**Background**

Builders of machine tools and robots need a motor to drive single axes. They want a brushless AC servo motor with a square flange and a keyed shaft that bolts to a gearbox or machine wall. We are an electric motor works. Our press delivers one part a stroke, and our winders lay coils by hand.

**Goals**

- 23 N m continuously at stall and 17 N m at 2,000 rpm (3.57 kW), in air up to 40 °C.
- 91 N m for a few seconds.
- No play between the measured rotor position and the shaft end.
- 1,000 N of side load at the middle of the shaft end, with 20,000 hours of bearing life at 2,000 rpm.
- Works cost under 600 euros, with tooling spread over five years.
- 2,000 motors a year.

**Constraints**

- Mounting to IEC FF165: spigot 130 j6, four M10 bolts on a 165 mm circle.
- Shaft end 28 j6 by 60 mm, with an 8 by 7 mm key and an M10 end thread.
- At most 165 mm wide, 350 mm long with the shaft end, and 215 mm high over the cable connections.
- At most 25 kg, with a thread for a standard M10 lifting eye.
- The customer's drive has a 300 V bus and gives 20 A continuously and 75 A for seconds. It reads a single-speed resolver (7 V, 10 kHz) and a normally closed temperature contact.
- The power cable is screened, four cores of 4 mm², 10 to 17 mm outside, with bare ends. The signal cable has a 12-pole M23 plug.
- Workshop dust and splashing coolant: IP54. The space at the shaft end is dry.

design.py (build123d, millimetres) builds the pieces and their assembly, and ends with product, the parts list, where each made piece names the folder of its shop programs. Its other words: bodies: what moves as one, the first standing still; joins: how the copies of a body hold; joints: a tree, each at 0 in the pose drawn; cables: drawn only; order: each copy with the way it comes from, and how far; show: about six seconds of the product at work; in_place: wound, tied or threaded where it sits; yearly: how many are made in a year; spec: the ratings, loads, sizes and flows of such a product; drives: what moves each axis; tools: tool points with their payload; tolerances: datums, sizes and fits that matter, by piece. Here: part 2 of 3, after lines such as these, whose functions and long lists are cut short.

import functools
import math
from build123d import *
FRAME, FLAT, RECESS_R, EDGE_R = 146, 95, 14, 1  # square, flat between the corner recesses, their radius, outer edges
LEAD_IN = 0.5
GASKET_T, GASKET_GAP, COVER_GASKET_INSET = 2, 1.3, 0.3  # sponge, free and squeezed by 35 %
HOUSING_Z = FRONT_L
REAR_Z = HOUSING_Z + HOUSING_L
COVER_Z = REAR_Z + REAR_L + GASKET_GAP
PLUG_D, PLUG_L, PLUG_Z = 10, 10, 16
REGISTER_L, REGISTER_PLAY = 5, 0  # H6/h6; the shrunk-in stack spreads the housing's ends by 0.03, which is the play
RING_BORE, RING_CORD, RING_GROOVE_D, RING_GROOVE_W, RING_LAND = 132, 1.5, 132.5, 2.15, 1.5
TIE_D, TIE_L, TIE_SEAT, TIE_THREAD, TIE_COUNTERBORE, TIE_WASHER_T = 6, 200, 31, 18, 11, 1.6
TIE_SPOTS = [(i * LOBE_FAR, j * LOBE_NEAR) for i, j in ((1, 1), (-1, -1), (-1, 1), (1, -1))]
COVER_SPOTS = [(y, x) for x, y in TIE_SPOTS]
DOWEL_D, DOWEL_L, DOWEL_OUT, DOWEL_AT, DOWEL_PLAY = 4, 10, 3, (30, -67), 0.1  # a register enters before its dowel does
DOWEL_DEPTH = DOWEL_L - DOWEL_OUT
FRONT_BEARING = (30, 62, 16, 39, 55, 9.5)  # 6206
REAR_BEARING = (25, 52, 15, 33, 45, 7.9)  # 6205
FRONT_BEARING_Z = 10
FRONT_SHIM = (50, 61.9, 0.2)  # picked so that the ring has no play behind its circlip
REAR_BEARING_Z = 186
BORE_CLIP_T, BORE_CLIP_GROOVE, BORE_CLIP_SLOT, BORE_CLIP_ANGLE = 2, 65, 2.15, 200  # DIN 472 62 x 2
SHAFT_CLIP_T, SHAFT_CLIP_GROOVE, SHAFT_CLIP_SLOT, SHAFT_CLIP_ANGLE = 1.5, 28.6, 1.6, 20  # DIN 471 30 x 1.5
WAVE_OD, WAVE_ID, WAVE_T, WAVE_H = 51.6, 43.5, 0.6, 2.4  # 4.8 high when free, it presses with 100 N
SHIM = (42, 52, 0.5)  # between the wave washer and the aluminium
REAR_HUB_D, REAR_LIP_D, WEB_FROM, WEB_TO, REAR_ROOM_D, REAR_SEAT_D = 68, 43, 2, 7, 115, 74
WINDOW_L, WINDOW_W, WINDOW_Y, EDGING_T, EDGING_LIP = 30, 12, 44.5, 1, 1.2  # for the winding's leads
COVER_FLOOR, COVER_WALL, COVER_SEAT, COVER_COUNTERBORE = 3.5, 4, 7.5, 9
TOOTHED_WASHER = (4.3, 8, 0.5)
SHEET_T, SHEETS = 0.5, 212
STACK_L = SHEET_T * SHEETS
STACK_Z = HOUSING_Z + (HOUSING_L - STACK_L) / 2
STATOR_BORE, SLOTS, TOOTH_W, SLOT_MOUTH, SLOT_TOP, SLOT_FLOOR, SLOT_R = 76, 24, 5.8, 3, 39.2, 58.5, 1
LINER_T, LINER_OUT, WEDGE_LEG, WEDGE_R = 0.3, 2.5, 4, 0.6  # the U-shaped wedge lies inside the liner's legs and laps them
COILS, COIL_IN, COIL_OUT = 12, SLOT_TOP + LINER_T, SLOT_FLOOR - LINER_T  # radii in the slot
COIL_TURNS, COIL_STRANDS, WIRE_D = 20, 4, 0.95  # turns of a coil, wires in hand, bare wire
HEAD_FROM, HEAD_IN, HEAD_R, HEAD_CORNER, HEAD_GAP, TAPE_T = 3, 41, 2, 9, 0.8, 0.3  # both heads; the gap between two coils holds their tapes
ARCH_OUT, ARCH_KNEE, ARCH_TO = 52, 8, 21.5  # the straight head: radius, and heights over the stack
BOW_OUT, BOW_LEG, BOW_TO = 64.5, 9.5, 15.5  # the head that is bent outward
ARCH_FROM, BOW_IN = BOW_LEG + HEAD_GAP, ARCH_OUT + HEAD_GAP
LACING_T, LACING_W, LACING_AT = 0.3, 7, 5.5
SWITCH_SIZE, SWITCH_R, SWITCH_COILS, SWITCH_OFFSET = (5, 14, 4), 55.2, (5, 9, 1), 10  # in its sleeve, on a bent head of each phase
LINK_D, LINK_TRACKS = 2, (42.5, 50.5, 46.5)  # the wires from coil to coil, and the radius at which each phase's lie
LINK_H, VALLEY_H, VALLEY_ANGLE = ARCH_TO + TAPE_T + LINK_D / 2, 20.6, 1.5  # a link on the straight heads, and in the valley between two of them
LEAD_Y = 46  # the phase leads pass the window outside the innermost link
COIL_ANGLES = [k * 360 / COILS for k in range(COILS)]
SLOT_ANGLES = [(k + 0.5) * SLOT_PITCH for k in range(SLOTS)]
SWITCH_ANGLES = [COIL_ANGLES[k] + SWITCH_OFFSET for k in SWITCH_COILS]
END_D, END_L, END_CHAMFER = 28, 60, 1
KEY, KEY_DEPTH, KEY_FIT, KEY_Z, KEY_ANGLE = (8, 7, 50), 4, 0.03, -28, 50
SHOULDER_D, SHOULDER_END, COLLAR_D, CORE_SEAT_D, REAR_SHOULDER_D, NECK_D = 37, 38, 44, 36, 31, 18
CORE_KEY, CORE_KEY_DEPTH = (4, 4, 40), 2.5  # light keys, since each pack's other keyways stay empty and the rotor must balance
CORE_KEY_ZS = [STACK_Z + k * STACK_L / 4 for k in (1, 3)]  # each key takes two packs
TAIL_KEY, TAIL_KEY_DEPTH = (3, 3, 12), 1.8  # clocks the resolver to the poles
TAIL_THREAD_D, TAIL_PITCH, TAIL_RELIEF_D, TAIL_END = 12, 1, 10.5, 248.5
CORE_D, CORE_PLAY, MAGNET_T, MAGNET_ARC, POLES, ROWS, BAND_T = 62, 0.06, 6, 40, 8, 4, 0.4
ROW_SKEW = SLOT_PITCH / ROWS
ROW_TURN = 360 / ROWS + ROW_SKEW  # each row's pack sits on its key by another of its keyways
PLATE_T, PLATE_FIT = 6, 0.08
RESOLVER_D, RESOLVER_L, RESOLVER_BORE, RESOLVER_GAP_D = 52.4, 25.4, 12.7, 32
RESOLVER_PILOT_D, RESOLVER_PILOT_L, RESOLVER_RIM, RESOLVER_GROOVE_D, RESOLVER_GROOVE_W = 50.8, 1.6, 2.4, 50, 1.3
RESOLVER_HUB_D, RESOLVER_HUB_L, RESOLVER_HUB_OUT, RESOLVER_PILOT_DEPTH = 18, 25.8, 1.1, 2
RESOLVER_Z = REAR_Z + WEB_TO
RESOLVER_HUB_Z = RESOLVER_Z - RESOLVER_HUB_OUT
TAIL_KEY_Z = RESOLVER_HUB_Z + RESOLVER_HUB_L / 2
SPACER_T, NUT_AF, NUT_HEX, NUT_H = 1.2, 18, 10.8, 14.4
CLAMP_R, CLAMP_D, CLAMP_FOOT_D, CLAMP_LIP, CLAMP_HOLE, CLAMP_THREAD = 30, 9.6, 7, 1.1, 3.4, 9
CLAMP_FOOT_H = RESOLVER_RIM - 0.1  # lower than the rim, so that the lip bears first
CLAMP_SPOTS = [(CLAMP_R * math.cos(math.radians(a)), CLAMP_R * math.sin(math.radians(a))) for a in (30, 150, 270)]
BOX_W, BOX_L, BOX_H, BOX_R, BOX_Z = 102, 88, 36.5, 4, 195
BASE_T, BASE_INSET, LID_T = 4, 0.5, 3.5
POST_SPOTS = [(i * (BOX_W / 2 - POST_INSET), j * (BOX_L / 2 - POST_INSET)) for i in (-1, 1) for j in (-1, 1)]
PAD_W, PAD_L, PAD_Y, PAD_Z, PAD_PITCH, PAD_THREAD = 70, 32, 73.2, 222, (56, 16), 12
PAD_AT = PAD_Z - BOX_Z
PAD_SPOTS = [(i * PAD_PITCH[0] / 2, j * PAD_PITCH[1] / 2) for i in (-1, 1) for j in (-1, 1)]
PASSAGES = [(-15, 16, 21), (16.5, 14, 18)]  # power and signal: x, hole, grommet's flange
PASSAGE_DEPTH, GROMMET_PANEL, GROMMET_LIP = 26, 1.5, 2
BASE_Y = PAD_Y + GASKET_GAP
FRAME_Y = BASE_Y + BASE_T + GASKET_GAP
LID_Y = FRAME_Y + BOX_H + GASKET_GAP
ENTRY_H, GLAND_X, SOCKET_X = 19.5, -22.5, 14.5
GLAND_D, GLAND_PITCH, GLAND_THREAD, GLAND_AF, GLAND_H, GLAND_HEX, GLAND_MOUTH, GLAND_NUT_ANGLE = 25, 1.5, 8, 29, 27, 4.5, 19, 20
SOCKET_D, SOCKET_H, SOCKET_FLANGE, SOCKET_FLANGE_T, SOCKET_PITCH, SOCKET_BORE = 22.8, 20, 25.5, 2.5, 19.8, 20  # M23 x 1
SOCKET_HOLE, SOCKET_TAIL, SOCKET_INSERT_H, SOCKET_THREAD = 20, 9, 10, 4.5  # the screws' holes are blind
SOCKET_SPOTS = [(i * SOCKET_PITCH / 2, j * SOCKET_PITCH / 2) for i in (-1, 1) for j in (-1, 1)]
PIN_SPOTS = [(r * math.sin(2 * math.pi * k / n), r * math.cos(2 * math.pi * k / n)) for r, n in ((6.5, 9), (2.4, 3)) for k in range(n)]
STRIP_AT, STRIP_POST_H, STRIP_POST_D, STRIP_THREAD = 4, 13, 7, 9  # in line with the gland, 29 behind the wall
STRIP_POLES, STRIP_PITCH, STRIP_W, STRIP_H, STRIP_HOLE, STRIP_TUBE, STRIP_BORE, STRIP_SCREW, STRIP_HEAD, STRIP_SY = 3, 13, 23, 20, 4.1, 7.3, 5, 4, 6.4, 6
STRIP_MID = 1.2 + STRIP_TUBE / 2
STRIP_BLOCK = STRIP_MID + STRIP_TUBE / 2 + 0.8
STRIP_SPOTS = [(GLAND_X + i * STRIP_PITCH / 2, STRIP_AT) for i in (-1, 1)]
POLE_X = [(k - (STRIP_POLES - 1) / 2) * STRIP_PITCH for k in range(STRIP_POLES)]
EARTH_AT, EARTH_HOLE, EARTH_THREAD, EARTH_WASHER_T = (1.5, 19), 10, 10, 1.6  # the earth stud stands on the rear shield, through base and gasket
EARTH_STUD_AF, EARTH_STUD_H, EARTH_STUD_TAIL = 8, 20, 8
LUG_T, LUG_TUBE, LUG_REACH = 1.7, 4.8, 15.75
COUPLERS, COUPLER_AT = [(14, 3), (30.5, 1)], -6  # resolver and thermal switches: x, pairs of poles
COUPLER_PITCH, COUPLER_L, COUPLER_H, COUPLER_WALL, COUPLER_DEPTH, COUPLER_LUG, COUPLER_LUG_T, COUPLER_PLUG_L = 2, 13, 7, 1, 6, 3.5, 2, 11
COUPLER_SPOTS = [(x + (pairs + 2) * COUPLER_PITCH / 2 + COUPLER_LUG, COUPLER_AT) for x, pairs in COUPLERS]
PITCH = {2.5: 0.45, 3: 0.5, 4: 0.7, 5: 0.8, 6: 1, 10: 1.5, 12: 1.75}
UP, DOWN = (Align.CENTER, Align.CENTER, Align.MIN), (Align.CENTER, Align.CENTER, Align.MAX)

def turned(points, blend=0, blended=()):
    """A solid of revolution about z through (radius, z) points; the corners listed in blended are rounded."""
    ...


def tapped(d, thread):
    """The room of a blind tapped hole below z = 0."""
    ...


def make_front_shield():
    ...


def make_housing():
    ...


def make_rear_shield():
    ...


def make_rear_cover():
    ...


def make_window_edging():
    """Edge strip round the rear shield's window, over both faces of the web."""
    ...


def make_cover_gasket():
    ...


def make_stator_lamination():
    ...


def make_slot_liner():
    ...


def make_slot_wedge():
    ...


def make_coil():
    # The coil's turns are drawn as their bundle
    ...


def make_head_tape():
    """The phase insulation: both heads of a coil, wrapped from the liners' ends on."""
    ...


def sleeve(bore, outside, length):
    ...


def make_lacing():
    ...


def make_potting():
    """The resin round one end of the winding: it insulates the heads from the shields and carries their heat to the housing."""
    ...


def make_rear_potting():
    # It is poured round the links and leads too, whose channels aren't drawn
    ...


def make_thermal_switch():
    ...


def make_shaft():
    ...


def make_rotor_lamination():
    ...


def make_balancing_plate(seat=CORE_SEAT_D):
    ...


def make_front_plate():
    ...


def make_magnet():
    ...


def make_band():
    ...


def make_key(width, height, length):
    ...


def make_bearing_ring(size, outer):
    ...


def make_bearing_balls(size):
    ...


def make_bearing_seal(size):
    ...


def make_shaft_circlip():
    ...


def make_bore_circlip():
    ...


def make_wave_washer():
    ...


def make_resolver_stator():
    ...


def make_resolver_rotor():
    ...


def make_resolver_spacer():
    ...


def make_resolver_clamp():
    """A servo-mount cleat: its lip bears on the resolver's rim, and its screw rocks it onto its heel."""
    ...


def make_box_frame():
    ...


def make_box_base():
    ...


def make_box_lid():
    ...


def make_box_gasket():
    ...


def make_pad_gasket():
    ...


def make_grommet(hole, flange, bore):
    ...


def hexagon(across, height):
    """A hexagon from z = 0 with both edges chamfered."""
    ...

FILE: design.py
def make_gland_body():
    r = GLAND_D / 2
    with BuildPart() as body:
        add(hexagon(GLAND_AF, GLAND_HEX))
        add(turned([(0, -GLAND_THREAD), (r - 0.7, -GLAND_THREAD), (r, 0.7 - GLAND_THREAD), (r, 18), (0, 18)]))
        add(turned([(0, -GLAND_THREAD), (8.9, -GLAND_THREAD), (8.9, GLAND_HEX), (10.6, GLAND_HEX), (10.6, 18), (0, 18)]), mode=Mode.SUBTRACT)
    return body.part


def make_gland_nut():
    r, low, mouth = GLAND_AF / 2 - 0.2, 11, GLAND_MOUTH / 2
    with BuildPart() as nut:
        with Locations((0, 0, low)):
            add(hexagon(GLAND_AF, 6.5))
        add(turned([(0, low), (r, low), (r, GLAND_H), (0, GLAND_H)], 4.5, (2,)))
        add(turned([(0, low), (GLAND_D / 2, low), (GLAND_D / 2, 19), (10.6, 20), (mouth, GLAND_H - 1), (mouth, GLAND_H), (0, GLAND_H)]), mode=Mode.SUBTRACT)
    return nut.part


def make_gland_seal():
    """The rubber insert, inside its crown of clamping fingers."""
    mouth = GLAND_MOUTH / 2
    with BuildPart() as seal:
        add(turned([(6, GLAND_HEX), (10.6, GLAND_HEX), (10.6, 20), (mouth, GLAND_H - 1), (8, GLAND_H - 1), (8, GLAND_H - 1.6), (6, GLAND_H - 1.6)]))
        with Locations((0, 0, GLAND_H - 1)):
            with PolarLocations(mouth - 0.5, 18):
                Box(1.8, 0.7, 5, align=DOWN, mode=Mode.SUBTRACT)
    return seal.part


def make_receptacle_shell():
    r = SOCKET_D / 2
    with BuildPart() as shell:
        with BuildSketch():
            RectangleRounded(SOCKET_FLANGE, SOCKET_FLANGE, 2.5)
            with Locations(*SOCKET_SPOTS):
                Circle(1.35, mode=Mode.SUBTRACT)
        extrude(amount=SOCKET_FLANGE_T)
        add(turned([(0, -SOCKET_TAIL), (SOCKET_HOLE / 2 - 0.1, -SOCKET_TAIL), (SOCKET_HOLE / 2 - 0.1, 0), (r - 0.3, 0), (r - 0.3, 11), (r - 0.7, 11), (r - 0.7, 13), (r, 13),
                    (r, SOCKET_H - 0.4), (r - 0.4, SOCKET_H), (0, SOCKET_H)]))
        add(turned([(0, -SOCKET_TAIL), (8.5, -SOCKET_TAIL), (8.5, 3), (SOCKET_BORE / 2 - 0.3, 3), (SOCKET_BORE / 2 - 0.3, SOCKET_H), (0, SOCKET_H)]), mode=Mode.SUBTRACT)
        with Locations((0, SOCKET_BORE / 2 - 0.5, SOCKET_INSERT_H)):  # the key that clocks the plug
            Box(1.6, 1.6, SOCKET_H - SOCKET_INSERT_H - 2, align=UP)
    return shell.part


def make_receptacle_insert():
    with BuildPart() as insert:
        add(turned([(0, -SOCKET_TAIL), (8.5, -SOCKET_TAIL), (8.5, 3), (SOCKET_BORE / 2 - 0.3, 3), (SOCKET_BORE / 2 - 0.3, SOCKET_INSERT_H), (0, SOCKET_INSERT_H)]))
        with Locations(*PIN_SPOTS):
            Cylinder(0.5, 40, mode=Mode.SUBTRACT)
    return insert.part


def make_receptacle_pins():
    with BuildPart() as pins:
        with Locations(*[(x, y, -SOCKET_TAIL - 2) for x, y in PIN_SPOTS]):
            Cylinder(0.5, SOCKET_TAIL + SOCKET_INSERT_H + 8, align=UP)
            Cylinder(0.8, 2, align=UP)
        with Locations(*[(x, y, SOCKET_INSERT_H) for x, y in PIN_SPOTS]):
            Cylinder(0.7, 0.4, align=UP)
    return pins.part


def make_strip_housing():
    with BuildPart() as housing:
        Box(STRIP_POLES * STRIP_PITCH - 3, STRIP_HOLE + 2.4, 2.5, align=UP)
        with GridLocations(STRIP_PITCH, 1, STRIP_POLES, 1):
            Box(STRIP_PITCH - 1, STRIP_W, STRIP_BLOCK, align=UP)
            with Locations((0, -STRIP_SY), (0, STRIP_SY)):
                Cylinder(STRIP_HEAD / 2 + 1.05, STRIP_H, align=UP)
        with GridLocations(STRIP_PITCH, 1, STRIP_POLES - 1, 1):
            Cylinder(STRIP_HOLE / 2, 3 * STRIP_H, mode=Mode.SUBTRACT)
        with GridLocations(STRIP_PITCH, 1, STRIP_POLES, 1):
            with Locations(Location((0, 0, STRIP_MID), (90, 0, 0))):
                Cylinder(STRIP_TUBE / 2 + 0.03, STRIP_W + 1, mode=Mode.SUBTRACT)
            with Locations((0, -STRIP_SY, STRIP_MID), (0, STRIP_SY, STRIP_MID)):
                Cylinder(STRIP_SCREW / 2 + 0.5, STRIP_H, align=UP, mode=Mode.SUBTRACT)
                with Locations((0, 0, STRIP_TUBE / 2)):
                    Cylinder(STRIP_HEAD / 2 + 0.25, STRIP_H, align=UP, mode=Mode.SUBTRACT)
    return housing.part


def make_strip_tubes():
    with BuildPart() as tubes:
        with GridLocations(STRIP_PITCH, 1, STRIP_POLES, 1):
            with Locations(Location((0, 0, STRIP_MID), (90, 0, 0))):
                Cylinder(STRIP_TUBE / 2, STRIP_W - 4)
                Cylinder(STRIP_BORE / 2, STRIP_W, mode=Mode.SUBTRACT)
            with Locations((0, -STRIP_SY, STRIP_MID), (0, STRIP_SY, STRIP_MID)):
                Cylinder(STRIP_SCREW / 2 + 0.03, STRIP_H, align=UP, mode=Mode.SUBTRACT)
    return tubes.part


def make_strip_screws():
    tip = STRIP_MID + STRIP_BORE / 2
    with BuildPart() as screws:
        with GridLocations(STRIP_PITCH, 2 * STRIP_SY, STRIP_POLES, 2):
            with Locations((0, 0, tip)):
                Cylinder(STRIP_SCREW / 2, STRIP_H - 1.5 - tip, align=UP)
            with Locations((0, 0, STRIP_H - 1.5)):
                Cylinder(STRIP_HEAD / 2, 0.7 * STRIP_SCREW, align=DOWN)
                Box(STRIP_HEAD + 1, 0.8, 1.8, mode=Mode.SUBTRACT)
    return screws.part


def make_coupler_socket(pairs):
    """The fixed half of a signal coupler, open toward +y, with a keyway, a window for the plug's barb and a screw lug."""
    width, mouth = (pairs + 2) * COUPLER_PITCH, COUPLER_L / 2
    with BuildPart() as socket:
        with BuildSketch():
            with Locations((width / 2, 0)):
                SlotOverall(4 * COUPLER_LUG, 2 * COUPLER_LUG - 1)
                Rectangle(2 * COUPLER_LUG, COUPLER_L, align=(Align.MAX, Align.CENTER), mode=Mode.SUBTRACT)
            with Locations((width / 2 + COUPLER_LUG, 0)):
                Circle(CLAMP_HOLE / 2, mode=Mode.SUBTRACT)
        extrude(amount=COUPLER_LUG_T)
        Box(width, COUPLER_L, COUPLER_H, align=UP)
        with Locations((0, mouth - COUPLER_DEPTH / 2, COUPLER_H / 2)):
            Box(width - 2 * COUPLER_WALL, COUPLER_DEPTH, COUPLER_H - 2 * COUPLER_WALL, mode=Mode.SUBTRACT)
            with Locations((-width / 2 + COUPLER_WALL, 0, 1)):
                Box(1.2, COUPLER_DEPTH, 1.4, mode=Mode.SUBTRACT)
        with Locations((0, mouth - COUPLER_DEPTH / 2, COUPLER_H)):
            Box(2.4, 2.2, 2 * COUPLER_WALL, mode=Mode.SUBTRACT)
    return socket.part


def make_coupler_plug(pairs):
    """The free half, as it sits in its socket; it passes the signal grommet."""
    width, height, nose = (pairs + 2) * COUPLER_PITCH - 2 * COUPLER_WALL - 0.2, COUPLER_H - 2 * COUPLER_WALL - 0.2, COUPLER_L / 2 - COUPLER_DEPTH
    top, barb = (COUPLER_H + height) / 2, nose + COUPLER_DEPTH / 2
    with BuildPart() as plug:
        with Locations((0, nose + COUPLER_PLUG_L / 2, COUPLER_H / 2)):
            Box(width, COUPLER_PLUG_L, height)
            chamfer(plug.faces().sort_by(Axis.Y)[0].edges(), 0.3)
            with Locations((-width / 2, 0.5, 1)):
                Box(1.2, COUPLER_PLUG_L - 1, 1.2)
        with BuildSketch(Plane.YZ):
            Polygon((barb - 1, top), (barb + 1, top), (barb + 0.8, top + 0.45), align=None)
        extrude(amount=1, both=True)
    return plug.part


def make_earth_stud():
    with BuildPart() as stud:
        add(hexagon(EARTH_STUD_AF, EARTH_STUD_H))
        Cylinder(2.5, EARTH_STUD_TAIL, align=DOWN)
        with Locations((0, 0, EARTH_STUD_H)):
            add(tapped(5, EARTH_THREAD), mode=Mode.SUBTRACT)
    return stud.part


def make_earth_lug():
    palm, barrel = 8.5, 7
    with BuildPart() as lug:
        with BuildSketch():
            Circle(palm / 2)
            with Locations((palm / 4, 0)):
                Rectangle(palm / 2 + 0.2, palm)
            Circle(5.3 / 2, mode=Mode.SUBTRACT)
        extrude(amount=LUG_T)
        with BuildSketch(Plane.YZ.offset(palm / 2)):
            with Locations((0, LUG_T / 2)):
                RectangleRounded(palm, LUG_T, 0.2 * LUG_T)
        with BuildSketch(Plane.YZ.offset(LUG_REACH - barrel)):
            with Locations((0, LUG_TUBE / 2)):
                RectangleRounded(LUG_TUBE, LUG_TUBE, LUG_TUBE / 2 - 0.02)
        loft()
        with BuildSketch(Plane.YZ.offset(LUG_REACH - barrel)):
            with Locations((0, LUG_TUBE / 2)):
                Circle(LUG_TUBE / 2)
                Circle(3.1 / 2, mode=Mode.SUBTRACT)
        extrude(amount=barrel)
    return lug.part


# ---------------------------------------------------------------- fasteners and O-ring

def make_screw(d, length, head):
    """head: "cap" ISO 4762, "flat" ISO 10642, "pan" ISO 7045, "set" ISO 4026."""
    r, c = d / 2, 0.12 * d
    shank = [(0, -length), (r - c, -length), (r, c - length)]
    with BuildPart() as screw:
        if head == "cap":
            wide, key = {4: (7, 3), 5: (8.5, 4), 6: (10, 5)}[d]
            top, depth = d, 0.55 * d
            add(turned([*shank, (r, 0), (wide / 2, 0), (wide / 2, 0.9 * d), (wide / 2 - 0.1 * d, d), (0, d)]))
        elif head == "flat":
            top, key, depth = 0, 2.5, 1.8
            add(turned([*shank, (r, -0.62 * d), (1.12 * d, 0), (0, 0)]))
        elif head == "set":
            top, key, depth = 0, d / 2, 0.39 * d
            add(turned([(0, -length), (r - 0.6, -length), (r, 0.6 - length), (r, -0.5), (r - 0.5, 0), (0, 0)]))
        else:
            wide, top = {2.5: (5, 2.1), 3: (5.6, 2.4), 5: (9.5, 3.7)}[d]
            add(turned([*shank, (r, 0), (wide / 2, 0), (wide / 2, top), (0, top)], 0.55 * top, (5,)))
        with BuildSketch(Plane.XY.offset(top)):
            if head == "pan":
                Rectangle(0.55 * wide, 0.12 * wide)
                Rectangle(0.12 * wide, 0.55 * wide)
            else:
                RegularPolygon(key / 2, 6, major_radius=False)
        extrude(amount=-0.55 * top if head == "pan" else -depth, mode=Mode.SUBTRACT)
    return screw.part


def make_resolver_nut():
    with BuildPart() as nut:
        add(hexagon(NUT_AF, NUT_HEX))
        add(turned([(0, NUT_HEX), (8.45, NUT_HEX), (8.45, NUT_H - 1.2), (7.2, NUT_H), (0, NUT_H)]))
        Cylinder(TAIL_THREAD_D / 2, NUT_H, align=UP, mode=Mode.SUBTRACT)
    return nut.part


def make_toothed_washer():
    """As pressed flat."""
    with BuildPart() as washer:
        add(sleeve(*TOOTHED_WASHER))
        with PolarLocations(TOOTHED_WASHER[1] / 2, 11):
            Box(1.8, 0.5, TOOTHED_WASHER[2], align=UP, mode=Mode.SUBTRACT)
    return washer.part


def make_dowel():
    r = DOWEL_D / 2
    return turned([(0, 0), (r - 0.4, 0), (r, 0.4), (r, DOWEL_L - 0.4), (r - 0.4, DOWEL_L), (0, DOWEL_L)])


def make_o_ring():
    with BuildPart() as ring:
        Torus((RING_BORE + RING_CORD) / 2, RING_CORD / 2)
    return ring.part


# ---------------------------------------------------------------- places

AXIS_H = FRAME / 2
MOTOR = Location(Plane((0, 0, AXIS_H), x_dir=(-1, 0, 0), z_dir=(0, 1, 0)))
ROTOR = MOTOR * Rot(0, 0, KEY_ANGLE)
BASE = Pos(0, BOX_Z, AXIS_H + BASE_Y)
BOX = Pos(0, BOX_Z, AXIS_H + FRAME_Y)
LID = Pos(0, BOX_Z, AXIS_H + LID_Y)
GLAND = BOX * Pos(GLAND_X, -BOX_L / 2, ENTRY_H) * Rot(90, 0, 0)
SOCKET = BOX * Pos(SOCKET_X, -BOX_L / 2, ENTRY_H) * Rot(90, 0, 0)
STRIP = BASE * Pos(GLAND_X, STRIP_AT, BASE_T + STRIP_POST_H)
COUPLER_PLACES = [BASE * Pos(x, COUPLER_AT, BASE_T + STRIP_POST_H) for x, _ in COUPLERS]
EARTH = BASE * Pos(*EARTH_AT, EARTH_STUD_H - GASKET_GAP)
SQUEEZE = (GASKET_T + GASKET_GAP) / 2  # a gasket's underside, below the piece that lies on it
STACK_MID, STACK_END = STACK_Z + STACK_L / 2, STACK_Z + STACK_L
COIL_PLACES = [MOTOR * Rot(0, 0, a) * Pos(0, 0, STACK_MID) * Rot(180 * (k % 2), 0, 0) for k, a in enumerate(COIL_ANGLES)]
SWITCH_PLACES = [MOTOR * Rot(0, 0, a) * Pos(SWITCH_R, 0, STACK_END + BOW_TO + TAPE_T) for a in SWITCH_ANGLES]
STACK_FACES = [MOTOR * Pos(0, 0, STACK_Z) * Rot(0, 0, COIL_ANGLES[1]) * Rot(180, 0, 0), MOTOR * Pos(0, 0, STACK_END)]
WASHER_PLACES = [MOTOR * Pos(x, y, COVER_Z + COVER_SEAT) for x, y in COVER_SPOTS] + [BASE * Pos(x, PAD_AT + y, BASE_T) for x, y in PAD_SPOTS]
KEY_SEAT = Location(Plane((0, 0, 0), x_dir=(0, 0, 1), z_dir=(0, 1, 0)))

if __name__ == "__main__":
    stator_lamination, rotor_lamination, coil, magnet, core_key = make_stator_lamination(), make_rotor_lamination(), make_coil(), make_magnet(), make_key(*CORE_KEY)
    liner, wedge, tape, lacing, switch = make_slot_liner(), make_slot_wedge(), make_head_tape(), make_lacing(), make_thermal_switch()
    front_seal, rear_seal, o_ring, dowel, box_gasket = make_bearing_seal(FRONT_BEARING), make_bearing_seal(REAR_BEARING), make_o_ring(), make_dowel(), make_box_gasket()
    tie_screw, tie_washer, toothed_washer, clamp = make_screw(TIE_D, TIE_L, "cap"), sleeve(6.1, 9.9, TIE_WASHER_T), make_toothed_washer(), make_resolver_clamp()
    cover_screw, pad_screw, box_screw = make_screw(4, 16, "cap"), make_screw(4, 16, "cap"), make_screw(4, 12, "flat")
    clamp_screw, coupler_screw, strip_screw, socket_screw = make_screw(3, 10, "pan"), make_screw(3, 10, "pan"), make_screw(3, 16, "pan"), make_screw(2.5, 6, "pan")
    assembly = Compound(children=[
        MOTOR * Pos(0, 0, HOUSING_Z) * make_housing(),  # Housing-1
        MOTOR * make_front_shield(),  # Front shield-1
        MOTOR * Pos(0, 0, REAR_Z) * make_rear_shield(),  # Rear shield-1
        MOTOR * Pos(0, 0, COVER_Z) * make_rear_cover(),  # Rear cover-1
        MOTOR * Pos(0, 0, COVER_Z - SQUEEZE) * make_cover_gasket(),  # Cover gasket-1
        *[place * toothed_washer for place in WASHER_PLACES],  # Toothed washer
        *[MOTOR * Pos(x, y, COVER_Z + COVER_SEAT + TOOTHED_WASHER[2]) * cover_screw for x, y in COVER_SPOTS],  # Cover screw
        *[MOTOR * Pos(x, y, REAR_Z + TIE_SEAT) * tie_washer for x, y in TIE_SPOTS],  # Tie washer
        *[MOTOR * Pos(x, y, REAR_Z + TIE_SEAT + TIE_WASHER_T) * tie_screw for x, y in TIE_SPOTS],  # Tie screw
        *[MOTOR * Pos(*DOWEL_AT, z) * dowel for z in (HOUSING_Z - DOWEL_OUT, REAR_Z - DOWEL_DEPTH)],  # Dowel
        *[MOTOR * Pos(0, 0, z + way * (RING_LAND + RING_GROOVE_W / 2)) * o_ring for z, way in ((HOUSING_Z, 1), (REAR_Z, -1))],  # O-ring
        MOTOR * Pos(0, WINDOW_Y, REAR_Z + WEB_FROM) * make_window_edging(),  # Window edging-1
        MOTOR * Location((-FRAME / 2, 0, PLUG_Z), (0, -90, 0)) * make_screw(PLUG_D, PLUG_L, "set"),  # Side plug-1
        *[MOTOR * Pos(0, 0, STACK_Z + k * SHEET_T) * stator_lamination for k in range(SHEETS)],  # Stator lamination
        *[MOTOR * Rot(0, 0, a) * Pos(0, 0, STACK_Z - LINER_OUT) * liner for a in SLOT_ANGLES],  # Slot liner
        *[MOTOR * Rot(0, 0, a) * Pos(0, 0, STACK_Z - LINER_OUT) * wedge for a in SLOT_ANGLES],  # Slot wedge
        *[place * coil for place in COIL_PLACES],  # Coil
        *[place * tape for place in COIL_PLACES],  # Head tape
        *[place * Pos(0, 0, LACING_AT) * lacing for place in STACK_FACES],  # Lacing
        STACK_FACES[0] * make_potting(),  # Potting-1
        STACK_FACES[1] * make_rear_potting(),  # Rear potting-1
        *[place * switch for place in SWITCH_PLACES],  # Thermal switch
        ROTOR * make_shaft(),  # Shaft-1
        ROTOR * Pos(0, END_D / 2 - KEY_DEPTH, KEY_Z) * KEY_SEAT * make_key(*KEY),  # Output key-1
        *[ROTOR * Pos(0, CORE_SEAT_D / 2 - CORE_KEY_DEPTH, z) * KEY_SEAT * core_key for z in CORE_KEY_ZS],  # Core key
        ROTOR * Pos(0, RESOLVER_BORE / 2 - 0.01 - TAIL_KEY_DEPTH, TAIL_KEY_Z) * KEY_SEAT * make_key(*TAIL_KEY),  # Resolver key-1
        ROTOR * Pos(0, 0, STACK_Z - PLATE_T) * make_front_plate(),  # Front plate-1
        ROTOR * Pos(0, 0, STACK_END) * make_balancing_plate(),  # Balancing plate-1
        *[ROTOR * Rot(0, 0, k * ROWS // SHEETS * ROW_TURN) * Pos(0, 0, STACK_Z + k * SHEET_T) * rotor_lamination for k in range(SHEETS)],  # Rotor lamination

        *[ROTOR * Rot(0, 0, pole * 360 / POLES + row * ROW_SKEW) * Pos(0, 0, STACK_Z + row * STACK_L / ROWS) * magnet for row in range(ROWS) for pole in range(POLES)],  # Magnet
        ROTOR * Pos(0, 0, STACK_Z - PLATE_T / 2) * make_band(),  # Band-1
        ROTOR * Pos(0, 0, FRONT_BEARING_Z) * make_bearing_ring(FRONT_BEARING, False),  # Front bearing inner ring-1
        MOTOR * Pos(0, 0, FRONT_BEARING_Z) * make_bearing_ring(FRONT_BEARING, True),  # Front bearing outer ring-1
        ROTOR * Pos(0, 0, FRONT_BEARING_Z) * make_bearing_balls(FRONT_BEARING),  # Front bearing balls-1
        *[MOTOR * Pos(0, 0, FRONT_BEARING_Z + z) * front_seal for z in (0.3, FRONT_BEARING[2] - 1.8)],  # Front bearing seal
        ROTOR * Pos(0, 0, REAR_BEARING_Z) * make_bearing_ring(REAR_BEARING, False),  # Rear bearing inner ring-1
        MOTOR * Pos(0, 0, REAR_BEARING_Z) * make_bearing_ring(REAR_BEARING, True),  # Rear bearing outer ring-1
        ROTOR * Pos(0, 0, REAR_BEARING_Z) * make_bearing_balls(REAR_BEARING),  # Rear bearing balls-1
        *[MOTOR * Pos(0, 0, REAR_BEARING_Z + z) * rear_seal for z in (0.3, REAR_BEARING[2] - 1.8)],  # Rear bearing seal
        MOTOR * Pos(0, 0, FRONT_BEARING_Z + FRONT_BEARING[2]) * sleeve(*FRONT_SHIM),  # Bearing shim-1
        MOTOR * Pos(0, 0, FRONT_BEARING_Z - BORE_CLIP_T) * Rot(0, 0, BORE_CLIP_ANGLE) * make_bore_circlip(),  # Bore circlip-1
        MOTOR * Pos(0, 0, FRONT_BEARING_Z - SHAFT_CLIP_T) * Rot(0, 0, SHAFT_CLIP_ANGLE) * make_shaft_circlip(),  # Shaft circlip-1
        MOTOR * Pos(0, 0, REAR_BEARING_Z + REAR_BEARING[2]) * make_wave_washer(),  # Wave washer-1
        MOTOR * Pos(0, 0, REAR_BEARING_Z + REAR_BEARING[2] + WAVE_H) * sleeve(*SHIM),  # Spring shim-1
        MOTOR * Pos(0, 0, RESOLVER_Z) * make_resolver_stator(),  # Resolver stator-1
        ROTOR * Pos(0, 0, RESOLVER_HUB_Z) * make_resolver_rotor(),  # Resolver rotor-1
        ROTOR * Pos(0, 0, RESOLVER_HUB_Z + RESOLVER_HUB_L) * make_resolver_spacer(),  # Resolver spacer-1
        ROTOR * Pos(0, 0, RESOLVER_HUB_Z + RESOLVER_HUB_L + SPACER_T) * make_resolver_nut(),  # Resolver nut-1
        *[MOTOR * Pos(x, y, RESOLVER_Z + RESOLVER_RIM - CLAMP_FOOT_H) * clamp for x, y in CLAMP_SPOTS],  # Resolver clamp
        *[MOTOR * Pos(x, y, RESOLVER_Z + RESOLVER_RIM + CLAMP_LIP) * clamp_screw for x, y in CLAMP_SPOTS],  # Clamp screw
        BASE * Pos(0, PAD_AT, -SQUEEZE) * make_pad_gasket(),  # Pad gasket-1
        BASE * make_box_base(),  # Box base-1
        BOX * make_box_frame(),  # Box frame-1
        LID * make_box_lid(),  # Box lid-1
        *[place * Pos(0, 0, -SQUEEZE) * box_gasket for place in (BOX, LID)],  # Box gasket
        *[BASE * Pos(x, PAD_AT + y, BASE_T + TOOTHED_WASHER[2]) * pad_screw for x, y in PAD_SPOTS],  # Pad screw
        *[place * Pos(x, y) * turn * box_screw for place, turn in ((BASE, Rot(180, 0, 0)), (LID, Pos(0, 0, LID_T))) for x, y in POST_SPOTS],  # Box screw
        BASE * Pos(PASSAGES[0][0], PAD_AT, BASE_T) * make_grommet(*PASSAGES[0][1:], 12),  # Power grommet-1
        BASE * Pos(PASSAGES[1][0], PAD_AT, BASE_T) * make_grommet(*PASSAGES[1][1:], 10),  # Signal grommet-1
        STRIP * make_strip_housing(),  # Terminal strip housing-1
        STRIP * make_strip_tubes(),  # Terminal strip tubes-1
        STRIP * make_strip_screws(),  # Terminal strip screws-1
        *[BASE * Pos(x, y, BASE_T + STRIP_POST_H + STRIP_BLOCK) * strip_screw for x, y in STRIP_SPOTS],  # Strip screw
        COUPLER_PLACES[0] * make_coupler_socket(COUPLERS[0][1]),  # Resolver socket-1
        COUPLER_PLACES[0] * make_coupler_plug(COUPLERS[0][1]),  # Resolver plug-1
        COUPLER_PLACES[1] * make_coupler_socket(COUPLERS[1][1]),  # Thermal socket-1
        COUPLER_PLACES[1] * make_coupler_plug(COUPLERS[1][1]),  # Thermal plug-1
        *[BASE * Pos(x, y, BASE_T + STRIP_POST_H + COUPLER_LUG_T) * coupler_screw for x, y in COUPLER_SPOTS],  # Socket screw
        EARTH * Pos(0, 0, -EARTH_STUD_H) * make_earth_stud(),  # Earth stud-1
        EARTH * Rot(0, 0, -90) * make_earth_lug(),  # Earth lug-1
        EARTH * Pos(0, 0, LUG_T) * sleeve(5.1, 8.8, EARTH_WASHER_T),  # Earth washer-1
        EARTH * Pos(0, 0, LUG_T + EARTH_WASHER_T) * make_screw(5, 10, "cap"),  # Earth screw-1
        GLAND * make_gland_body(),  # Gland body-1
        GLAND * Rot(0, 0, GLAND_NUT_ANGLE) * make_gland_nut(),  # Gland nut-1
        GLAND * make_gland_seal(),  # Gland seal-1
        SOCKET * make_receptacle_shell(),  # Receptacle shell-1
        SOCKET * make_receptacle_insert(),  # Receptacle insert-1
        SOCKET * make_receptacle_pins(),  # Receptacle pins-1
        *[SOCKET * Pos(x, y, SOCKET_FLANGE_T) * socket_screw for x, y in SOCKET_SPOTS],  # Receptacle screw
    ])


# ---------------------------------------------------------------- product

def copies(name, count, first=1):
    return [f"{name}-{k}" for k in range(first, first + count)]


def made(folder, material, finish, **more):
    return {"folder": folder, "material": material, "finish": finish, **more}


def bought(name, material, finish, grams, **more):
    return {"bought": name, "material": material, "finish": finish, "grams": grams, **more}


def thread(male, d, pitch, start, end):
    return {"male": male, "d": d, "pitch": pitch, "from": list(start), "to": list(end)}


def strip_threads(male, top):
    return [thread(male, STRIP_SCREW, PITCH[STRIP_SCREW], (x, y, STRIP_MID + STRIP_BORE / 2), (x, y, top)) for x in POLE_X for y in (-STRIP_SY, STRIP_SY)]


def fit(nominal, drawn_over, z, limits):
    """The band of a round seat at z, counted from its size as drawn."""
    return {"at": [(nominal + drawn_over) / 2, 0, z], "size": [round(limit - drawn_over, 3) for limit in limits]}


def put(names, way, travel):
    return {"put": [names] if isinstance(names, str) else names, "from": way, "travel": travel}


def along(place, *point):
    """A point of a piece, or of the motor, in the product's frame."""
    return [round(v, 2) for v in (place * Pos(*point)).position]


def polar(r, angle):
    return r * math.cos(math.radians(angle)), r * math.sin(math.radians(angle))


def heading(*way):
    """A direction in the motor's frame, in the product's."""
    return [round(v, 3) for v in (-way[0], way[2], way[1])]


def lead(d, colour, *stations):
    """A wire through (point, direction) stations."""
    return {"d": d, "finish": colour + " plastic", "through": [["frame", [round(v, 2) for v in point], [round(v, 3) for v in way]] for point, way in stations]}


def supply_core(colour, spot, *stations):
    """A core of the supply cable, from where its sheath ends in the gland."""
    return lead(3.8, colour, (along(GLAND, *spot, -GLAND_THREAD / 2), REAR), (along(GLAND, *spot, -GLAND_THREAD), REAR), *stations)


def into_pole(pole, side):
    """The stations into a pole of the strip, from the front (side -1) or the rear (1)."""
    return [(along(STRIP, POLE_X[pole], side * depth, STRIP_MID), [0, -side, 0]) for depth in (STRIP_W / 2, STRIP_SY - 3)]


def winding_lead(colour, window_x, height, passage, pole):
    """From the winding head through the rear shield's window and the power grommet to a pole of the strip."""
    x, y, lean = PASSAGES[0][0] + passage[0], PAD_Z + passage[1], (GLAND_X + POLE_X[pole] - PASSAGES[0][0] - passage[0]) / 60
    return lead(3.8, colour, *[(along(MOTOR, window_x, LEAD_Y, z), REAR) for z in (STACK_END + height, REAR_Z + WEB_FROM + 2)], ((x, y, AXIS_H + 62), ABOVE),
                ((x, y, AXIS_H + BASE_Y + BASE_T), [lean, 0, 1]), *into_pole(pole, 1))


def contact(coupler, k, depth):
    """Where the wire of a coupler's pole k lies, depth behind the socket's middle."""
    return along(COUPLER_PLACES[coupler], (k // 2 - (COUPLERS[coupler][1] - 1) / 2) * COUPLER_PITCH, depth, COUPLER_H / 2 + (k % 2 - 0.5) * COUPLER_PITCH)


def to_plug(coupler, k):
    """The stations up the signal passage and through its grommet to pole k of a coupler's plug."""
    x, y = PASSAGES[1][0] + (k // 2 - 2 + 3.3 * coupler) * 1.4, PAD_Z + (k % 2 - 0.5) * 2
    return [((x, y, AXIS_H + 56), ABOVE), ((x, y, AXIS_H + BASE_Y + BASE_T + GROMMET_LIP), ABOVE), (contact(coupler, k, COUPLER_L / 2 - COUPLER_DEPTH + COUPLER_PLUG_L), FRONT)]


def pigtail(coupler, k, colour):
    """From pole k of a coupler's socket to its pin of the receptacle."""
    return lead(1.1, colour, (contact(coupler, k, -COUPLER_L / 2), FRONT), (along(SOCKET, *PIN_SPOTS[SIGNAL_PINS[coupler][k]], -SOCKET_TAIL - 2), FRONT))


def resolver_lead(k, colour):
    angle = 114 + 4 * (k // 2)
    return lead(1.1, colour, (along(MOTOR, *polar(RESOLVER_D / 2, angle), PAD_Z + (k % 2 - 0.5) * 2), heading(*polar(1, angle), 0)), *to_plug(0, k))


def on_head(r, angle, height, outward=0, onward=1, rising=0):
    """A station over the stack's rear face, with its heading in shares of the radius, the tangent and the axis."""
    (rx, ry), (tx, ty) = polar(outward, angle), polar(onward, angle + 90)
    return along(MOTOR, *polar(r, angle), STACK_END + height), heading(rx + tx, ry + ty, rising)


def at_switch(k, side, onward=1):
    """The station at one end of thermal switch k."""
    return along(SWITCH_PLACES[k], 0, side * SWITCH_SIZE[1] / 2, SWITCH_SIZE[2] / 2), heading(*polar(onward, SWITCH_ANGLES[k] + 90), 0)


def round_heads(start, end, step=20):
    """Stations over the bent heads between two angles, in line with the switches."""
    return [on_head(SWITCH_R, a, BOW_TO + TAPE_T + SWITCH_SIZE[2] / 2, onward=math.copysign(1, step)) for a in range(round(start) + step, round(end), step)]


def switch_lead(k, switch, side, end):
    """From an end of the chain of switches round to the angle end, inward over the straight head, and through the far end of the window to pole k of the thermal plug."""
    over = [on_head(SWITCH_R + 3, end - side * 7, LINK_H, onward=side), on_head(ARCH_OUT - 1, end, LINK_H, -1, 0)]
    window = along(MOTOR, *polar(WINDOW_Y, end), REAR_Z + WEB_TO - 1)
    return lead(1.8, "white", at_switch(switch, side, side), *round_heads(SWITCH_ANGLES[switch], end - side * 25, side * 20), *over, (window, REAR), *to_plug(1, k))


def on_track(k, angle):
    """Where the links of coil k's phase lie on the straight heads."""
    return on_head(LINK_TRACKS[(k + 1) % 3], angle, LINK_H)


def bent_head_end(angle, side):
    """The station where a wire enters (side -1) or leaves (1) a bent head, at its inner edge."""
    return on_head(BOW_IN + LINK_D / 2, angle, BOW_TO - LINK_D / 2, 0, 0, side)


def coil_end(k, side):
    """The stations into coil k's start (side -1) or out of its finish (1). From the inner tracks a bent head is reached along the valley between its neighbours, under the other links."""
    angle, track = k * 360 / COILS, LINK_TRACKS[(k + 1) % 3]
    if k % 2 == 0:
        return [on_track(k, angle + side * 10)]
    if track == max(LINK_TRACKS):
        return [bent_head_end(angle + side * 20, side), on_track(k, angle + side * 38)][::side]
    steep = (track - min(LINK_TRACKS)) / 6
    valley = on_head(track + 5, angle + side * VALLEY_ANGLE, VALLEY_H - steep, -side, 0.2, side * (steep + 0.1))
    return [bent_head_end(angle + side * VALLEY_ANGLE, side), valley, on_track(k, angle + side * 10)][::side]


def coil_link(k):
    """From the finish of coil k to the start of its phase's next coil."""
    return lead(LINK_D, SLEEVE, *coil_end(k, 1), on_track(k, (k + 1.5) * 360 / COILS), *coil_end(k + 3, -1))


def star_link(k):
    """From the finish of a phase's last coil to the star point."""
    between = [on_track(k, 20)] if k == COILS - 1 else []
    return lead(LINK_D, SLEEVE, *coil_end(k, 1), *between, on_head(LINK_TRACKS[2], 64, LINK_H, (LINK_TRACKS[2] - LINK_TRACKS[(k + 1) % 3]) / 15))


FRONT, REAR, ABOVE, BELOW = [0, -1, 0], [0, 1, 0], [0, 0, 1], [0, 0, -1]
BLACK, YELLOW, SLEEVE = "#2a282a paint", "#c9bd3c paint", "#e8dcb5"
RESOLVER_COLOURS, SIGNAL_PINS = ("pink", "white", "red", "black", "yellow", "blue"), [(6, 7, 5, 0, 4, 1), (3, 2)]
BEARING_6206 = "deep groove ball bearing 6206-2RS C4, 30 x 62 x 16, FKM seals, polyurea grease for 150 C"  # C4, since both its rings are pressed
BEARING_6205 = "deep groove ball bearing 6205-2RS C3, 25 x 52 x 15, FKM seals, polyurea grease for 150 C"
RESOLVER = "frameless brushless resolver, size 21, single speed, 7 V 10 kHz, ratio 0.5"
TERMINALS = "terminal strip, 3 poles, 10 mm2, 450 V, 57 A"  # drawn open, as sold; its screws clamp ferrules on the leads
# The gland's spring, and the O-rings with which gland and receptacle seal on the wall, aren't drawn
CABLE_GLAND = "nickel-plated brass EMC gland M25 x 1.5 with O-ring, clamping insert and contact spring for the screen, cable 10 to 17 mm, IP68"
RECEPTACLE = "flange receptacle M23 with O-ring, 12 male crimp pins, 160 V, 7 A, IP67"
STATOR_SHEETS, ROTOR_SHEETS = copies("Stator lamination", SHEETS), copies("Rotor lamination", SHEETS)
ROTOR_PACKS = [ROTOR_SHEETS[row * SHEETS // ROWS:(row + 1) * SHEETS // ROWS] for row in range(ROWS)]
PLATES, RESINS = ["Front plate-1", "Balancing plate-1"], ["Potting-1", "Rear potting-1"]
REGISTER_LANDS = (RING_LAND / 2, (RING_LAND + RING_GROOVE_W + REGISTER_L - LEAD_IN) / 2)  # heights before and behind the O-ring
RESIN = "epoxy potting resin, mineral-filled, class H, 1.8 g/cm3"
FRONT_UNIT = ["Front bearing outer ring-1", "Front bearing inner ring-1", "Front bearing balls-1", *copies("Front bearing seal", 2)]
REAR_UNIT = ["Rear bearing inner ring-1", "Rear bearing outer ring-1", "Rear bearing balls-1", *copies("Rear bearing seal", 2)]

product = {
    "name": "Brushless AC servo motor, 146 mm flange, 23 N m",
    "yearly": 2000,
    "pieces": {
        "Front shield": made("front_shield", "aluminium A356", "aluminium"),  # painted black, but for the bright flange face and the seats
        "Housing": made("housing", "aluminium 6063-T6", BLACK),
        "Rear shield": made("rear_shield", "aluminium A356", BLACK),
        "Rear cover": made("rear_cover", "aluminium A380", YELLOW),
        "Box base": made("box_base", "aluminium A380", BLACK),
        "Box frame": made("box_frame", "aluminium A380", BLACK),
        "Box lid": made("box_lid", "aluminium A380", BLACK),
        # The gaskets' foam is closed-cell silicone sponge for 200 C, which presses with about 0.1 MPa
        "Cover gasket": made("cover_gasket", "foam", "black rubber"),
        "Box gasket": made("box_gasket", "foam", "black rubber"),
        "Pad gasket": made("pad_gasket", "foam", "black rubber"),
        "Stator lamination": made("stator_lamination", "electrical steel M400-50A", "steel"),
        "Rotor lamination": made("rotor_lamination", "electrical steel M400-50A", "steel"),
        # Liners and wedges are NMN, the class F laminate of polyester film between aramid papers, worked like PET
        "Slot liner": made("slot_liner", "PET", "#efe6cf plastic", flexible=True),
        "Slot wedge": made("slot_wedge", "PET", "#efe6cf plastic", flexible=True),
        "Shaft": made("shaft", "steel C45", "steel"),
        "Front plate": made("front_plate", "aluminium 6061-T6", "aluminium"),
        "Balancing plate": made("balancing_plate", "aluminium 6061-T6", "aluminium"),
        "Resolver clamp": made("resolver_clamp", "stainless steel 303", "stainless steel"),
        "Coil": bought(f"enamelled copper wire {WIRE_D} mm, class H, {COIL_STRANDS} in hand, {COIL_TURNS} turns", "copper", "copper", 215),  # 179 g of wire and the 36 g of resin between its turns
        "Head tape": bought("aramid paper insulating tape, class H, half-lapped to 0.3 thick", "fabric", "#efe6cf fabric", 2),
        "Potting": bought(RESIN, "epoxy resin", "#8a4a22 plastic", 153),
        "Rear potting": bought(RESIN, "epoxy resin", "#8a4a22 plastic", 152),
        "Lacing": bought("glass lacing tape 7 x 0.3", "fabric", "#e8dcb5 fabric", 1.5),
        "Band": bought("resin-impregnated glass banding tape, 0.4 thick as wound", "fabric", "#c9b27a plastic", 19),
        "Magnet": bought("arc magnet NdFeB N38UH, R37 x R31 x 26.4, 40 degrees, parallel-oriented, nickel-plated, supplied unmagnetised", "NdFeB", "nickel", 28),
        "Thermal switch": bought("bimetal winding thermal switch, 140 C, normally closed, 250 V 2.5 A, cap and leads with reinforced insulation for 4 kV", "steel", "white plastic", 1.5),
        "Output key": bought("parallel key DIN6885 A 8 x 7 x 50, steel C45", "steel C45", "bright steel", 21.2),
        "Core key": bought("parallel key DIN6885 A 4 x 4 x 40, steel C45", "steel C45", "bright steel", 4.9),
        "Resolver key": bought("parallel key DIN6885 A 3 x 3 x 12, steel C45", "steel C45", "bright steel", 0.8),
        "Front bearing inner ring": bought(BEARING_6206, "bearing steel 100Cr6", "bright steel", 55),
        "Front bearing outer ring": bought(BEARING_6206, "bearing steel 100Cr6", "bright steel", 90),
        "Front bearing balls": bought(BEARING_6206, "bearing steel 100Cr6", "bright steel", 45),
        "Front bearing seal": bought(BEARING_6206, "rubber FKM", "black rubber", 5),
        "Rear bearing inner ring": bought(BEARING_6205, "bearing steel 100Cr6", "bright steel", 38),
        "Rear bearing outer ring": bought(BEARING_6205, "bearing steel 100Cr6", "bright steel", 59),
        "Rear bearing balls": bought(BEARING_6205, "bearing steel 100Cr6", "bright steel", 26),
        "Rear bearing seal": bought(BEARING_6205, "rubber FKM", "black rubber", 3),
        "Bore circlip": bought("bore circlip DIN 472 62 x 2, groove 65 x 2.15", "spring steel", "blackened spring steel", 12),
        "Shaft circlip": bought("shaft circlip DIN 471 30 x 1.5, groove 28.6 x 1.6", "spring steel", "blackened spring steel", 3.2),
        "Wave washer": bought("wave spring washer for bearing 6205, 51.6 x 43.5 x 0.6, 100 N", "spring steel", "bright steel", 2.85, flexible=True),
        "Bearing shim": bought("shim ring DIN 988 50 x 62 x 0.2", "steel", "bright steel", 1.6),
        "Spring shim": bought("shim ring DIN 988 42 x 52 x 0.5", "steel", "bright steel", 2.9),
        "Resolver stator": bought(RESOLVER, "steel", "stainless steel", 200),
        "Resolver rotor": bought(RESOLVER, "steel", "copper", 95),
        "Resolver spacer": bought("support washer DIN 988 S 12 x 18 x 1.2", "spring steel", "bright steel", 1.3),
        "Resolver nut": {"bought": "ISO10511 M12x1"},
        "O-ring": {"bought": "ORING 132x1.5"},
        "Dowel": {"bought": "ISO2338 4x10"},
        "Side plug": {"bought": "ISO4026 M10x10", "finish": "blackened steel"},
        "Tie screw": bought("socket-head motor through bolt M6 x 200, 8.8, thread 24 long", "steel", "zinc steel", 47, threads=[thread(True, TIE_D, PITCH[TIE_D], (0, 0, 24 - TIE_L), (0, 0, -TIE_L))]),
        "Tie washer": bought("spring lock washer for cap screws DIN 7980 M6, 6.1 x 9.9 x 1.6", "spring steel", "zinc steel", 0.6),
        "Cover screw": {"bought": "ISO4762 M4x16"},
        "Pad screw": {"bought": "ISO4762 M4x16"},
        "Toothed washer": bought("serrated lock washer DIN 6798 A M4, 4.3 x 8 x 0.5", "spring steel", "zinc steel", 0.15),
        "Box screw": {"bought": "ISO10642 M4x12", "finish": "blackened steel"},
        "Clamp screw": {"bought": "ISO7045 M3x10"},
        "Strip screw": {"bought": "ISO7045 M3x16"},
        "Socket screw": {"bought": "ISO7045 M3x10"},
        "Receptacle screw": {"bought": "ISO7045 M2.5x6"},
        "Earth stud": bought("male-female hexagon standoff M5 x 20 + 8, 8 across flats, nickel-plated brass", "brass", "nickel", 8.8,
                             threads=[thread(True, 5, PITCH[5], (0, 0, 0), (0, 0, -EARTH_STUD_TAIL)), thread(False, 5, PITCH[5], (0, 0, EARTH_STUD_H), (0, 0, EARTH_STUD_H - EARTH_THREAD))]),
        "Earth screw": {"bought": "ISO4762 M5x10", "finish": "brass"},
        "Earth washer": bought("spring lock washer for cap screws DIN 7980 M5, 5.1 x 8.8 x 1.6", "spring steel", "zinc steel", 0.5),
        "Window edging": bought("nylon edge protection strip for a 6.5 mm panel, cut to 74 long", "pa6", "white plastic", 0.9, flexible=True),
        "Earth lug": bought("bare ring terminal 4 mm2, M5", "copper, tinned", "tin", 1.5),
        "Power grommet": bought("rubber grommet for a 16 mm hole, 16 x 12, 1.5 mm panel", "rubber", "black rubber", 1.38, flexible=True),
        "Signal grommet": bought("rubber grommet for a 14 mm hole, 14 x 10, 1.5 mm panel", "rubber", "black rubber", 1.0, flexible=True),
        "Terminal strip housing": bought(TERMINALS, "pa6", "white plastic", 9.2),
        "Terminal strip tubes": bought(TERMINALS, "brass", "brass", 10.8, threads=strip_threads(False, STRIP_MID + 3.1)),
        "Terminal strip screws": bought(TERMINALS, "zinc steel", "zinc steel", 4.5, threads=strip_threads(True, STRIP_H - 4.3)),
        # The couplers' crimp contacts aren't drawn
        "Resolver socket": bought("keyed wire-to-wire connector socket with screw lug, 6 poles, 2 mm pitch, 2 A, 125 C", "PBT-GF30 V0", "black plastic", 1.4),
        "Resolver plug": bought("keyed wire-to-wire connector plug with latch, 6 poles, 2 mm pitch, 2 A, 125 C", "PBT-GF30 V0", "white plastic", 0.7),
        "Thermal socket": bought("keyed wire-to-wire connector socket with screw lug, 2 poles, 2 mm pitch, 2 A, 125 C", "PBT-GF30 V0", "black plastic", 0.8),
        "Thermal plug": bought("keyed wire-to-wire connector plug with latch, 2 poles, 2 mm pitch, 2 A, 125 C", "PBT-GF30 V0", "white plastic", 0.35),
        "Gland body": bought(CABLE_GLAND, "brass", "nickel", 42, threads=[thread(True, GLAND_D, GLAND_PITCH, (0, 0, 0), (0, 0, -GLAND_THREAD))]),
        "Gland nut": bought(CABLE_GLAND, "brass", "nickel", 26),
        "Gland seal": bought(CABLE_GLAND, "rubber NBR", "black rubber", 5),
        "Receptacle shell": bought(RECEPTACLE, "zinc", "nickel", 22),
        "Receptacle insert": bought(RECEPTACLE, "PBT-GF30 V0", "#d8cdb0 plastic", 6),
        "Receptacle pins": bought(RECEPTACLE, "brass", "gold", 2),
    },
    "bodies": {
        "frame": ["Housing-1"],
        # The bearings' balls and cages go round at 0.4 of the shaft's speed
        "rotor": ["Shaft-1", "Output key-1", *copies("Core key", len(CORE_KEY_ZS)), "Resolver key-1", *PLATES, *ROTOR_SHEETS, *copies("Magnet", POLES * ROWS), "Band-1",
                  "Front bearing inner ring-1", "Rear bearing inner ring-1", "Front bearing balls-1", "Rear bearing balls-1",
                  "Shaft circlip-1", "Resolver rotor-1", "Resolver spacer-1", "Resolver nut-1"],
    },
    "joints": [{"name": "shaft", "type": "hinge", "on": "frame", "moves": "rotor", "at": [0, FRONT_BEARING_Z + FRONT_BEARING[2] / 2, AXIS_H], "axis": FRONT}],
    # Stall torque is 23 N m warm, within the rated 16.9 A; the peak is 91 N m at 66 A with the magnets cold, as such motors are rated.
    # Rated speed is 2,000 rpm with 17 N m (3.57 kW), cold or warm, on the 300 V bus without field weakening; the rotor stands 6,000 rpm.
    "drives": [{"joint": "shaft", "by": [STATOR_SHEETS[3 * SHEETS // 8], "Magnet-9"], "rated": 23, "peak": 91, "speed": 12000, "brake": False}],
    # The M2.5, M3 and M4 screws go in with medium thread locker, which isn't listed
    "joins": [
        *[[a, b, "weld"] for a, b in zip(STATOR_SHEETS, STATOR_SHEETS[1:])],  # six laser seams along the back of the stack
        *[[sheet, "Housing-1", "press"] for sheet in STATOR_SHEETS],  # shrunk in, with the housing at 160 C
        *[[f"Slot liner-{k + 1}", f"Coil-{(k + (2 if k % 2 == 0 else -1)) // 2 % COILS + 1}", "glue"] for k in range(SLOTS)],  # resin
        *[[f"Slot wedge-{k + 1}", f"Coil-{(k + (2 if k % 2 == 0 else -1)) // 2 % COILS + 1}", "glue"] for k in range(SLOTS)],
        *[[f"Head tape-{k + 1}", f"Coil-{k + 1}", "glue"] for k in range(COILS)],
        *[[tape_name, RESINS[1], "glue"] for tape_name in copies("Head tape", COILS)], *[[resin, "Housing-1", "glue"] for resin in RESINS],
        ["Lacing-1", "Head tape-1", "glue"], ["Lacing-2", "Head tape-2", "glue"],  # tied round the heads, then set in the resin
        *[[f"Thermal switch-{n}", f"Head tape-{k + 1}", "glue"] for n, k in enumerate(SWITCH_COILS, 1)],
        *[[plate_name, "Shaft-1", "press"] for plate_name in PLATES],  # shrunk on at 160 C
        *[[a, b, "glue"] for pack in ROTOR_PACKS for a, b in zip(pack, pack[1:])],  # the strip's bonding varnish, baked
        *[[pack[len(pack) // 2], "Shaft-1", "glue"] for pack in ROTOR_PACKS],  # retaining compound along each pack, so that the keys have no backlash
        *[[f"Magnet-{row * POLES + pole + 1}", pack[len(pack) // 2], "glue"] for row, pack in enumerate(ROTOR_PACKS) for pole in range(POLES)],
        *[["Band-1", plate_name, "glue"] for plate_name in PLATES],
        ["Resolver key-1", "Shaft-1", "press"], ["Front bearing outer ring-1", "Front shield-1", "press"],
        ["Resolver plug-1", "Resolver socket-1", "snap"], ["Thermal plug-1", "Thermal socket-1", "snap"],
        ["Output key-1", "Shaft-1", "press"], ["Front bearing inner ring-1", "Shaft-1", "press"], ["Rear bearing inner ring-1", "Shaft-1", "press"],
        ["Side plug-1", "Front shield-1", "glue"],  # medium thread locker
        ["Bore circlip-1", "Front shield-1", "snap"], ["Shaft circlip-1", "Shaft-1", "snap"],
        *[[dowel_name, "Housing-1", "press"] for dowel_name in copies("Dowel", 2)],  # m6 in H7, and shut in by the shields
    ],
    # Power: the drive in its cabinet feeds U, V and W from a 300 V bus, 16.9 A steadily and 66 A for seconds, through the gland to the three poles of the strip.
    # The fuses and the current limit are the drive's. Of its screened 4 x 4 mm2 cable only the cores inside the box are drawn
    # Three 4 mm2 leads go on to coils 3, 4 and 5; each phase runs through four coils to the star point at coils 12, 1 and 2.
    # Earth: the fourth core ends on a stud of its own in the rear shield's bare, milled pad. The shields and the housing meet on bare, turned faces;
    # toothed washers bond the box's base and the cover, and screws in masked countersinks its frame and lid.
    # Thermal switches: one a phase, in series, through a plug to two pins of the receptacle and the drive's 24 V input, 10 mA. They keep to the signal passage.
    # Resolver: 7 V 10 kHz, 50 mA from the drive; reference, sine and cosine through a plug to six pins of the receptacle. Its pairs are twisted
    # The drive's safe torque off stops the motor.
    "cables": [
        supply_core("black", (-2, 2), *into_pole(0, -1)),
        supply_core("brown", (-2, -2), *into_pole(1, -1)),
        supply_core("grey", (2, -2), *into_pole(2, -1)),
        supply_core("#9bbf30", (2, 2), *[(along(EARTH, 0, y - LUG_REACH, LUG_TUBE / 2), REAR) for y in (-10, 6)]),
        winding_lead("black", 8, ARCH_TO - 4, (-2.8, 2), 0),
        winding_lead("brown", 0, VALLEY_H, (0, -1), 1),
        winding_lead("grey", -4.5, ARCH_TO - 4, (2.8, 2), 2),
        lead(LINK_D, SLEEVE, bent_head_end(COIL_ANGLES[3], 1), on_head(LEAD_Y, COIL_ANGLES[3], VALLEY_H, -1, 0)),  # coil 4's start, welded to its lead in the valley
        *[lead(1.8, "white", at_switch(k, 1), *round_heads(SWITCH_ANGLES[k], SWITCH_ANGLES[k] + 120), at_switch(k + 1, -1)) for k in range(2)],
        switch_lead(0, 2, 1, 102), switch_lead(1, 0, -1, 106),
        *[pigtail(1, k, "white") for k in range(2)],
        *[wire for k, colour in enumerate(RESOLVER_COLOURS) for wire in (resolver_lead(k, colour), pigtail(0, k, colour))],
        *[coil_link(k) for k in range(2, COILS - 1)],
        *[star_link(k) for k in range(COILS - 1, COILS + 2)],
    ],
    "order": [
        {"group": "stator", "steps": [
            {"put": STATOR_SHEETS[:1]},
            *[put(sheet, REAR, 2) for sheet in STATOR_SHEETS[1:]],
            put(copies("Slot liner", SLOTS), REAR, 110),
            *[{"put": [name], "in_place": "wound"} for name in copies("Coil", COILS)],
            put(copies("Slot wedge", SLOTS), REAR, 132),
            *[{"put": [name], "in_place": "wound"} for name in copies("Head tape", COILS)],
            put(copies("Thermal switch", len(SWITCH_COILS)), REAR, 10),
            {"put": copies("Lacing", 2), "in_place": "tied"}]},
        *[{"group": f"pack {row}", "steps": [{"put": pack[:1]}, *[put(sheet, REAR, 2) for sheet in pack[1:]]]} for row, pack in enumerate(ROTOR_PACKS, 1)],
        {"group": "rotor", "steps": [
            {"put": ["Shaft-1"]},
            put("Front plate-1", REAR, 190),
            put(copies("Core key", len(CORE_KEY_ZS)), heading(*polar(1, 90 + KEY_ANGLE), 0), 30),
            *[put(f"@pack {row + 1}", REAR, 180) for row in range(ROWS)],
            put("Balancing plate-1", REAR, 80),
            *[put(f"Magnet-{row * POLES + pole + 1}", heading(*polar(1, KEY_ANGLE + MAGNET_ARC / 2 + pole * 360 / POLES + row * ROW_SKEW), 0), 10)
              for row in range(ROWS) for pole in range(POLES)],
            {"put": ["Band-1"], "in_place": "wound"},  # the rotor is magnetised and balanced once the band has cured
            put(REAR_UNIT, REAR, 70),
            put("Resolver key-1", heading(*polar(1, 90 + KEY_ANGLE), 0), 10)]},
        {"group": "drive end", "steps": [
            {"put": ["Front shield-1"]},
            put("Bearing shim-1", FRONT, 35),
            put(FRONT_UNIT, FRONT, 35),
            put("Bore circlip-1", FRONT, 20),
            put("O-ring-1", REAR, 10),
            put("Side plug-1", [1, 0, 0], 15),
            put("@rotor", REAR, 120),
            put("Shaft circlip-1", FRONT, 75)]},
        {"group": "rear end", "steps": [{"put": ["Rear shield-1"]}, put("O-ring-2", FRONT, 20), put("Spring shim-1", FRONT, 25), put("Wave washer-1", FRONT, 25), put("Window edging-1", REAR, 45)]},
        {"group": "box", "steps": [
            {"put": ["Box frame-1"]},
            put(["Gland body-1", "Gland nut-1", "Gland seal-1"], FRONT, 12),
            put(["Receptacle shell-1", "Receptacle insert-1", "Receptacle pins-1"], FRONT, 15),
            put(copies("Receptacle screw", 4), FRONT, 30),
            put("Box gasket-1", BELOW, 5),
            put("Box base-1", BELOW, 25),
            put(copies("Box screw", 4), BELOW, 15),
            put(["Power grommet-1", "Signal grommet-1"], ABOVE, 45)]},
        {"put": ["Housing-1"]},
        put("@stator", REAR, 160),  # onto the plug of the shrinking stand, which sets its depth
        {"put": RESINS, "in_place": "poured"},  # under vacuum, round a mandrel, so that it fills the slots too
        put("Dowel-1", FRONT, 10),
        put("Dowel-2", REAR, 10),
        put("@drive end", FRONT, 210),  # the shaft is held between centres against the magnets' pull, and the housing slides on a bed in line with them
        put("@rear end", REAR, 70),
        put(copies("Tie washer", 4), REAR, 12),
        put(copies("Tie screw", 4), REAR, 210),  # crosswise to 5 N m only, since the warm aluminium stretches them further
        put(["Resolver stator-1", "Resolver rotor-1"], REAR, 45),
        put("Resolver spacer-1", REAR, 20),
        put("Resolver nut-1", REAR, 20),
        *[{"put": [f"Resolver clamp-{k + 1}"], "path": [heading(x / 15, y / 15, 0.05), [0, 35, 0]]} for k, (x, y) in enumerate(CLAMP_SPOTS)],
        put(copies("Clamp screw", 3), REAR, 45),  # tightened once the resolver is turned to zero, with direct current through two phases
        put("Earth stud-1", ABOVE, 12),
        put("Pad gasket-1", ABOVE, 25),
        put("@box", ABOVE, 25),

        put(copies("Toothed washer", 4, 5), ABOVE, 45),
        put(copies("Pad screw", 4), ABOVE, 50),
        put(["Terminal strip housing-1", "Terminal strip tubes-1", "Terminal strip screws-1"], ABOVE, 35),
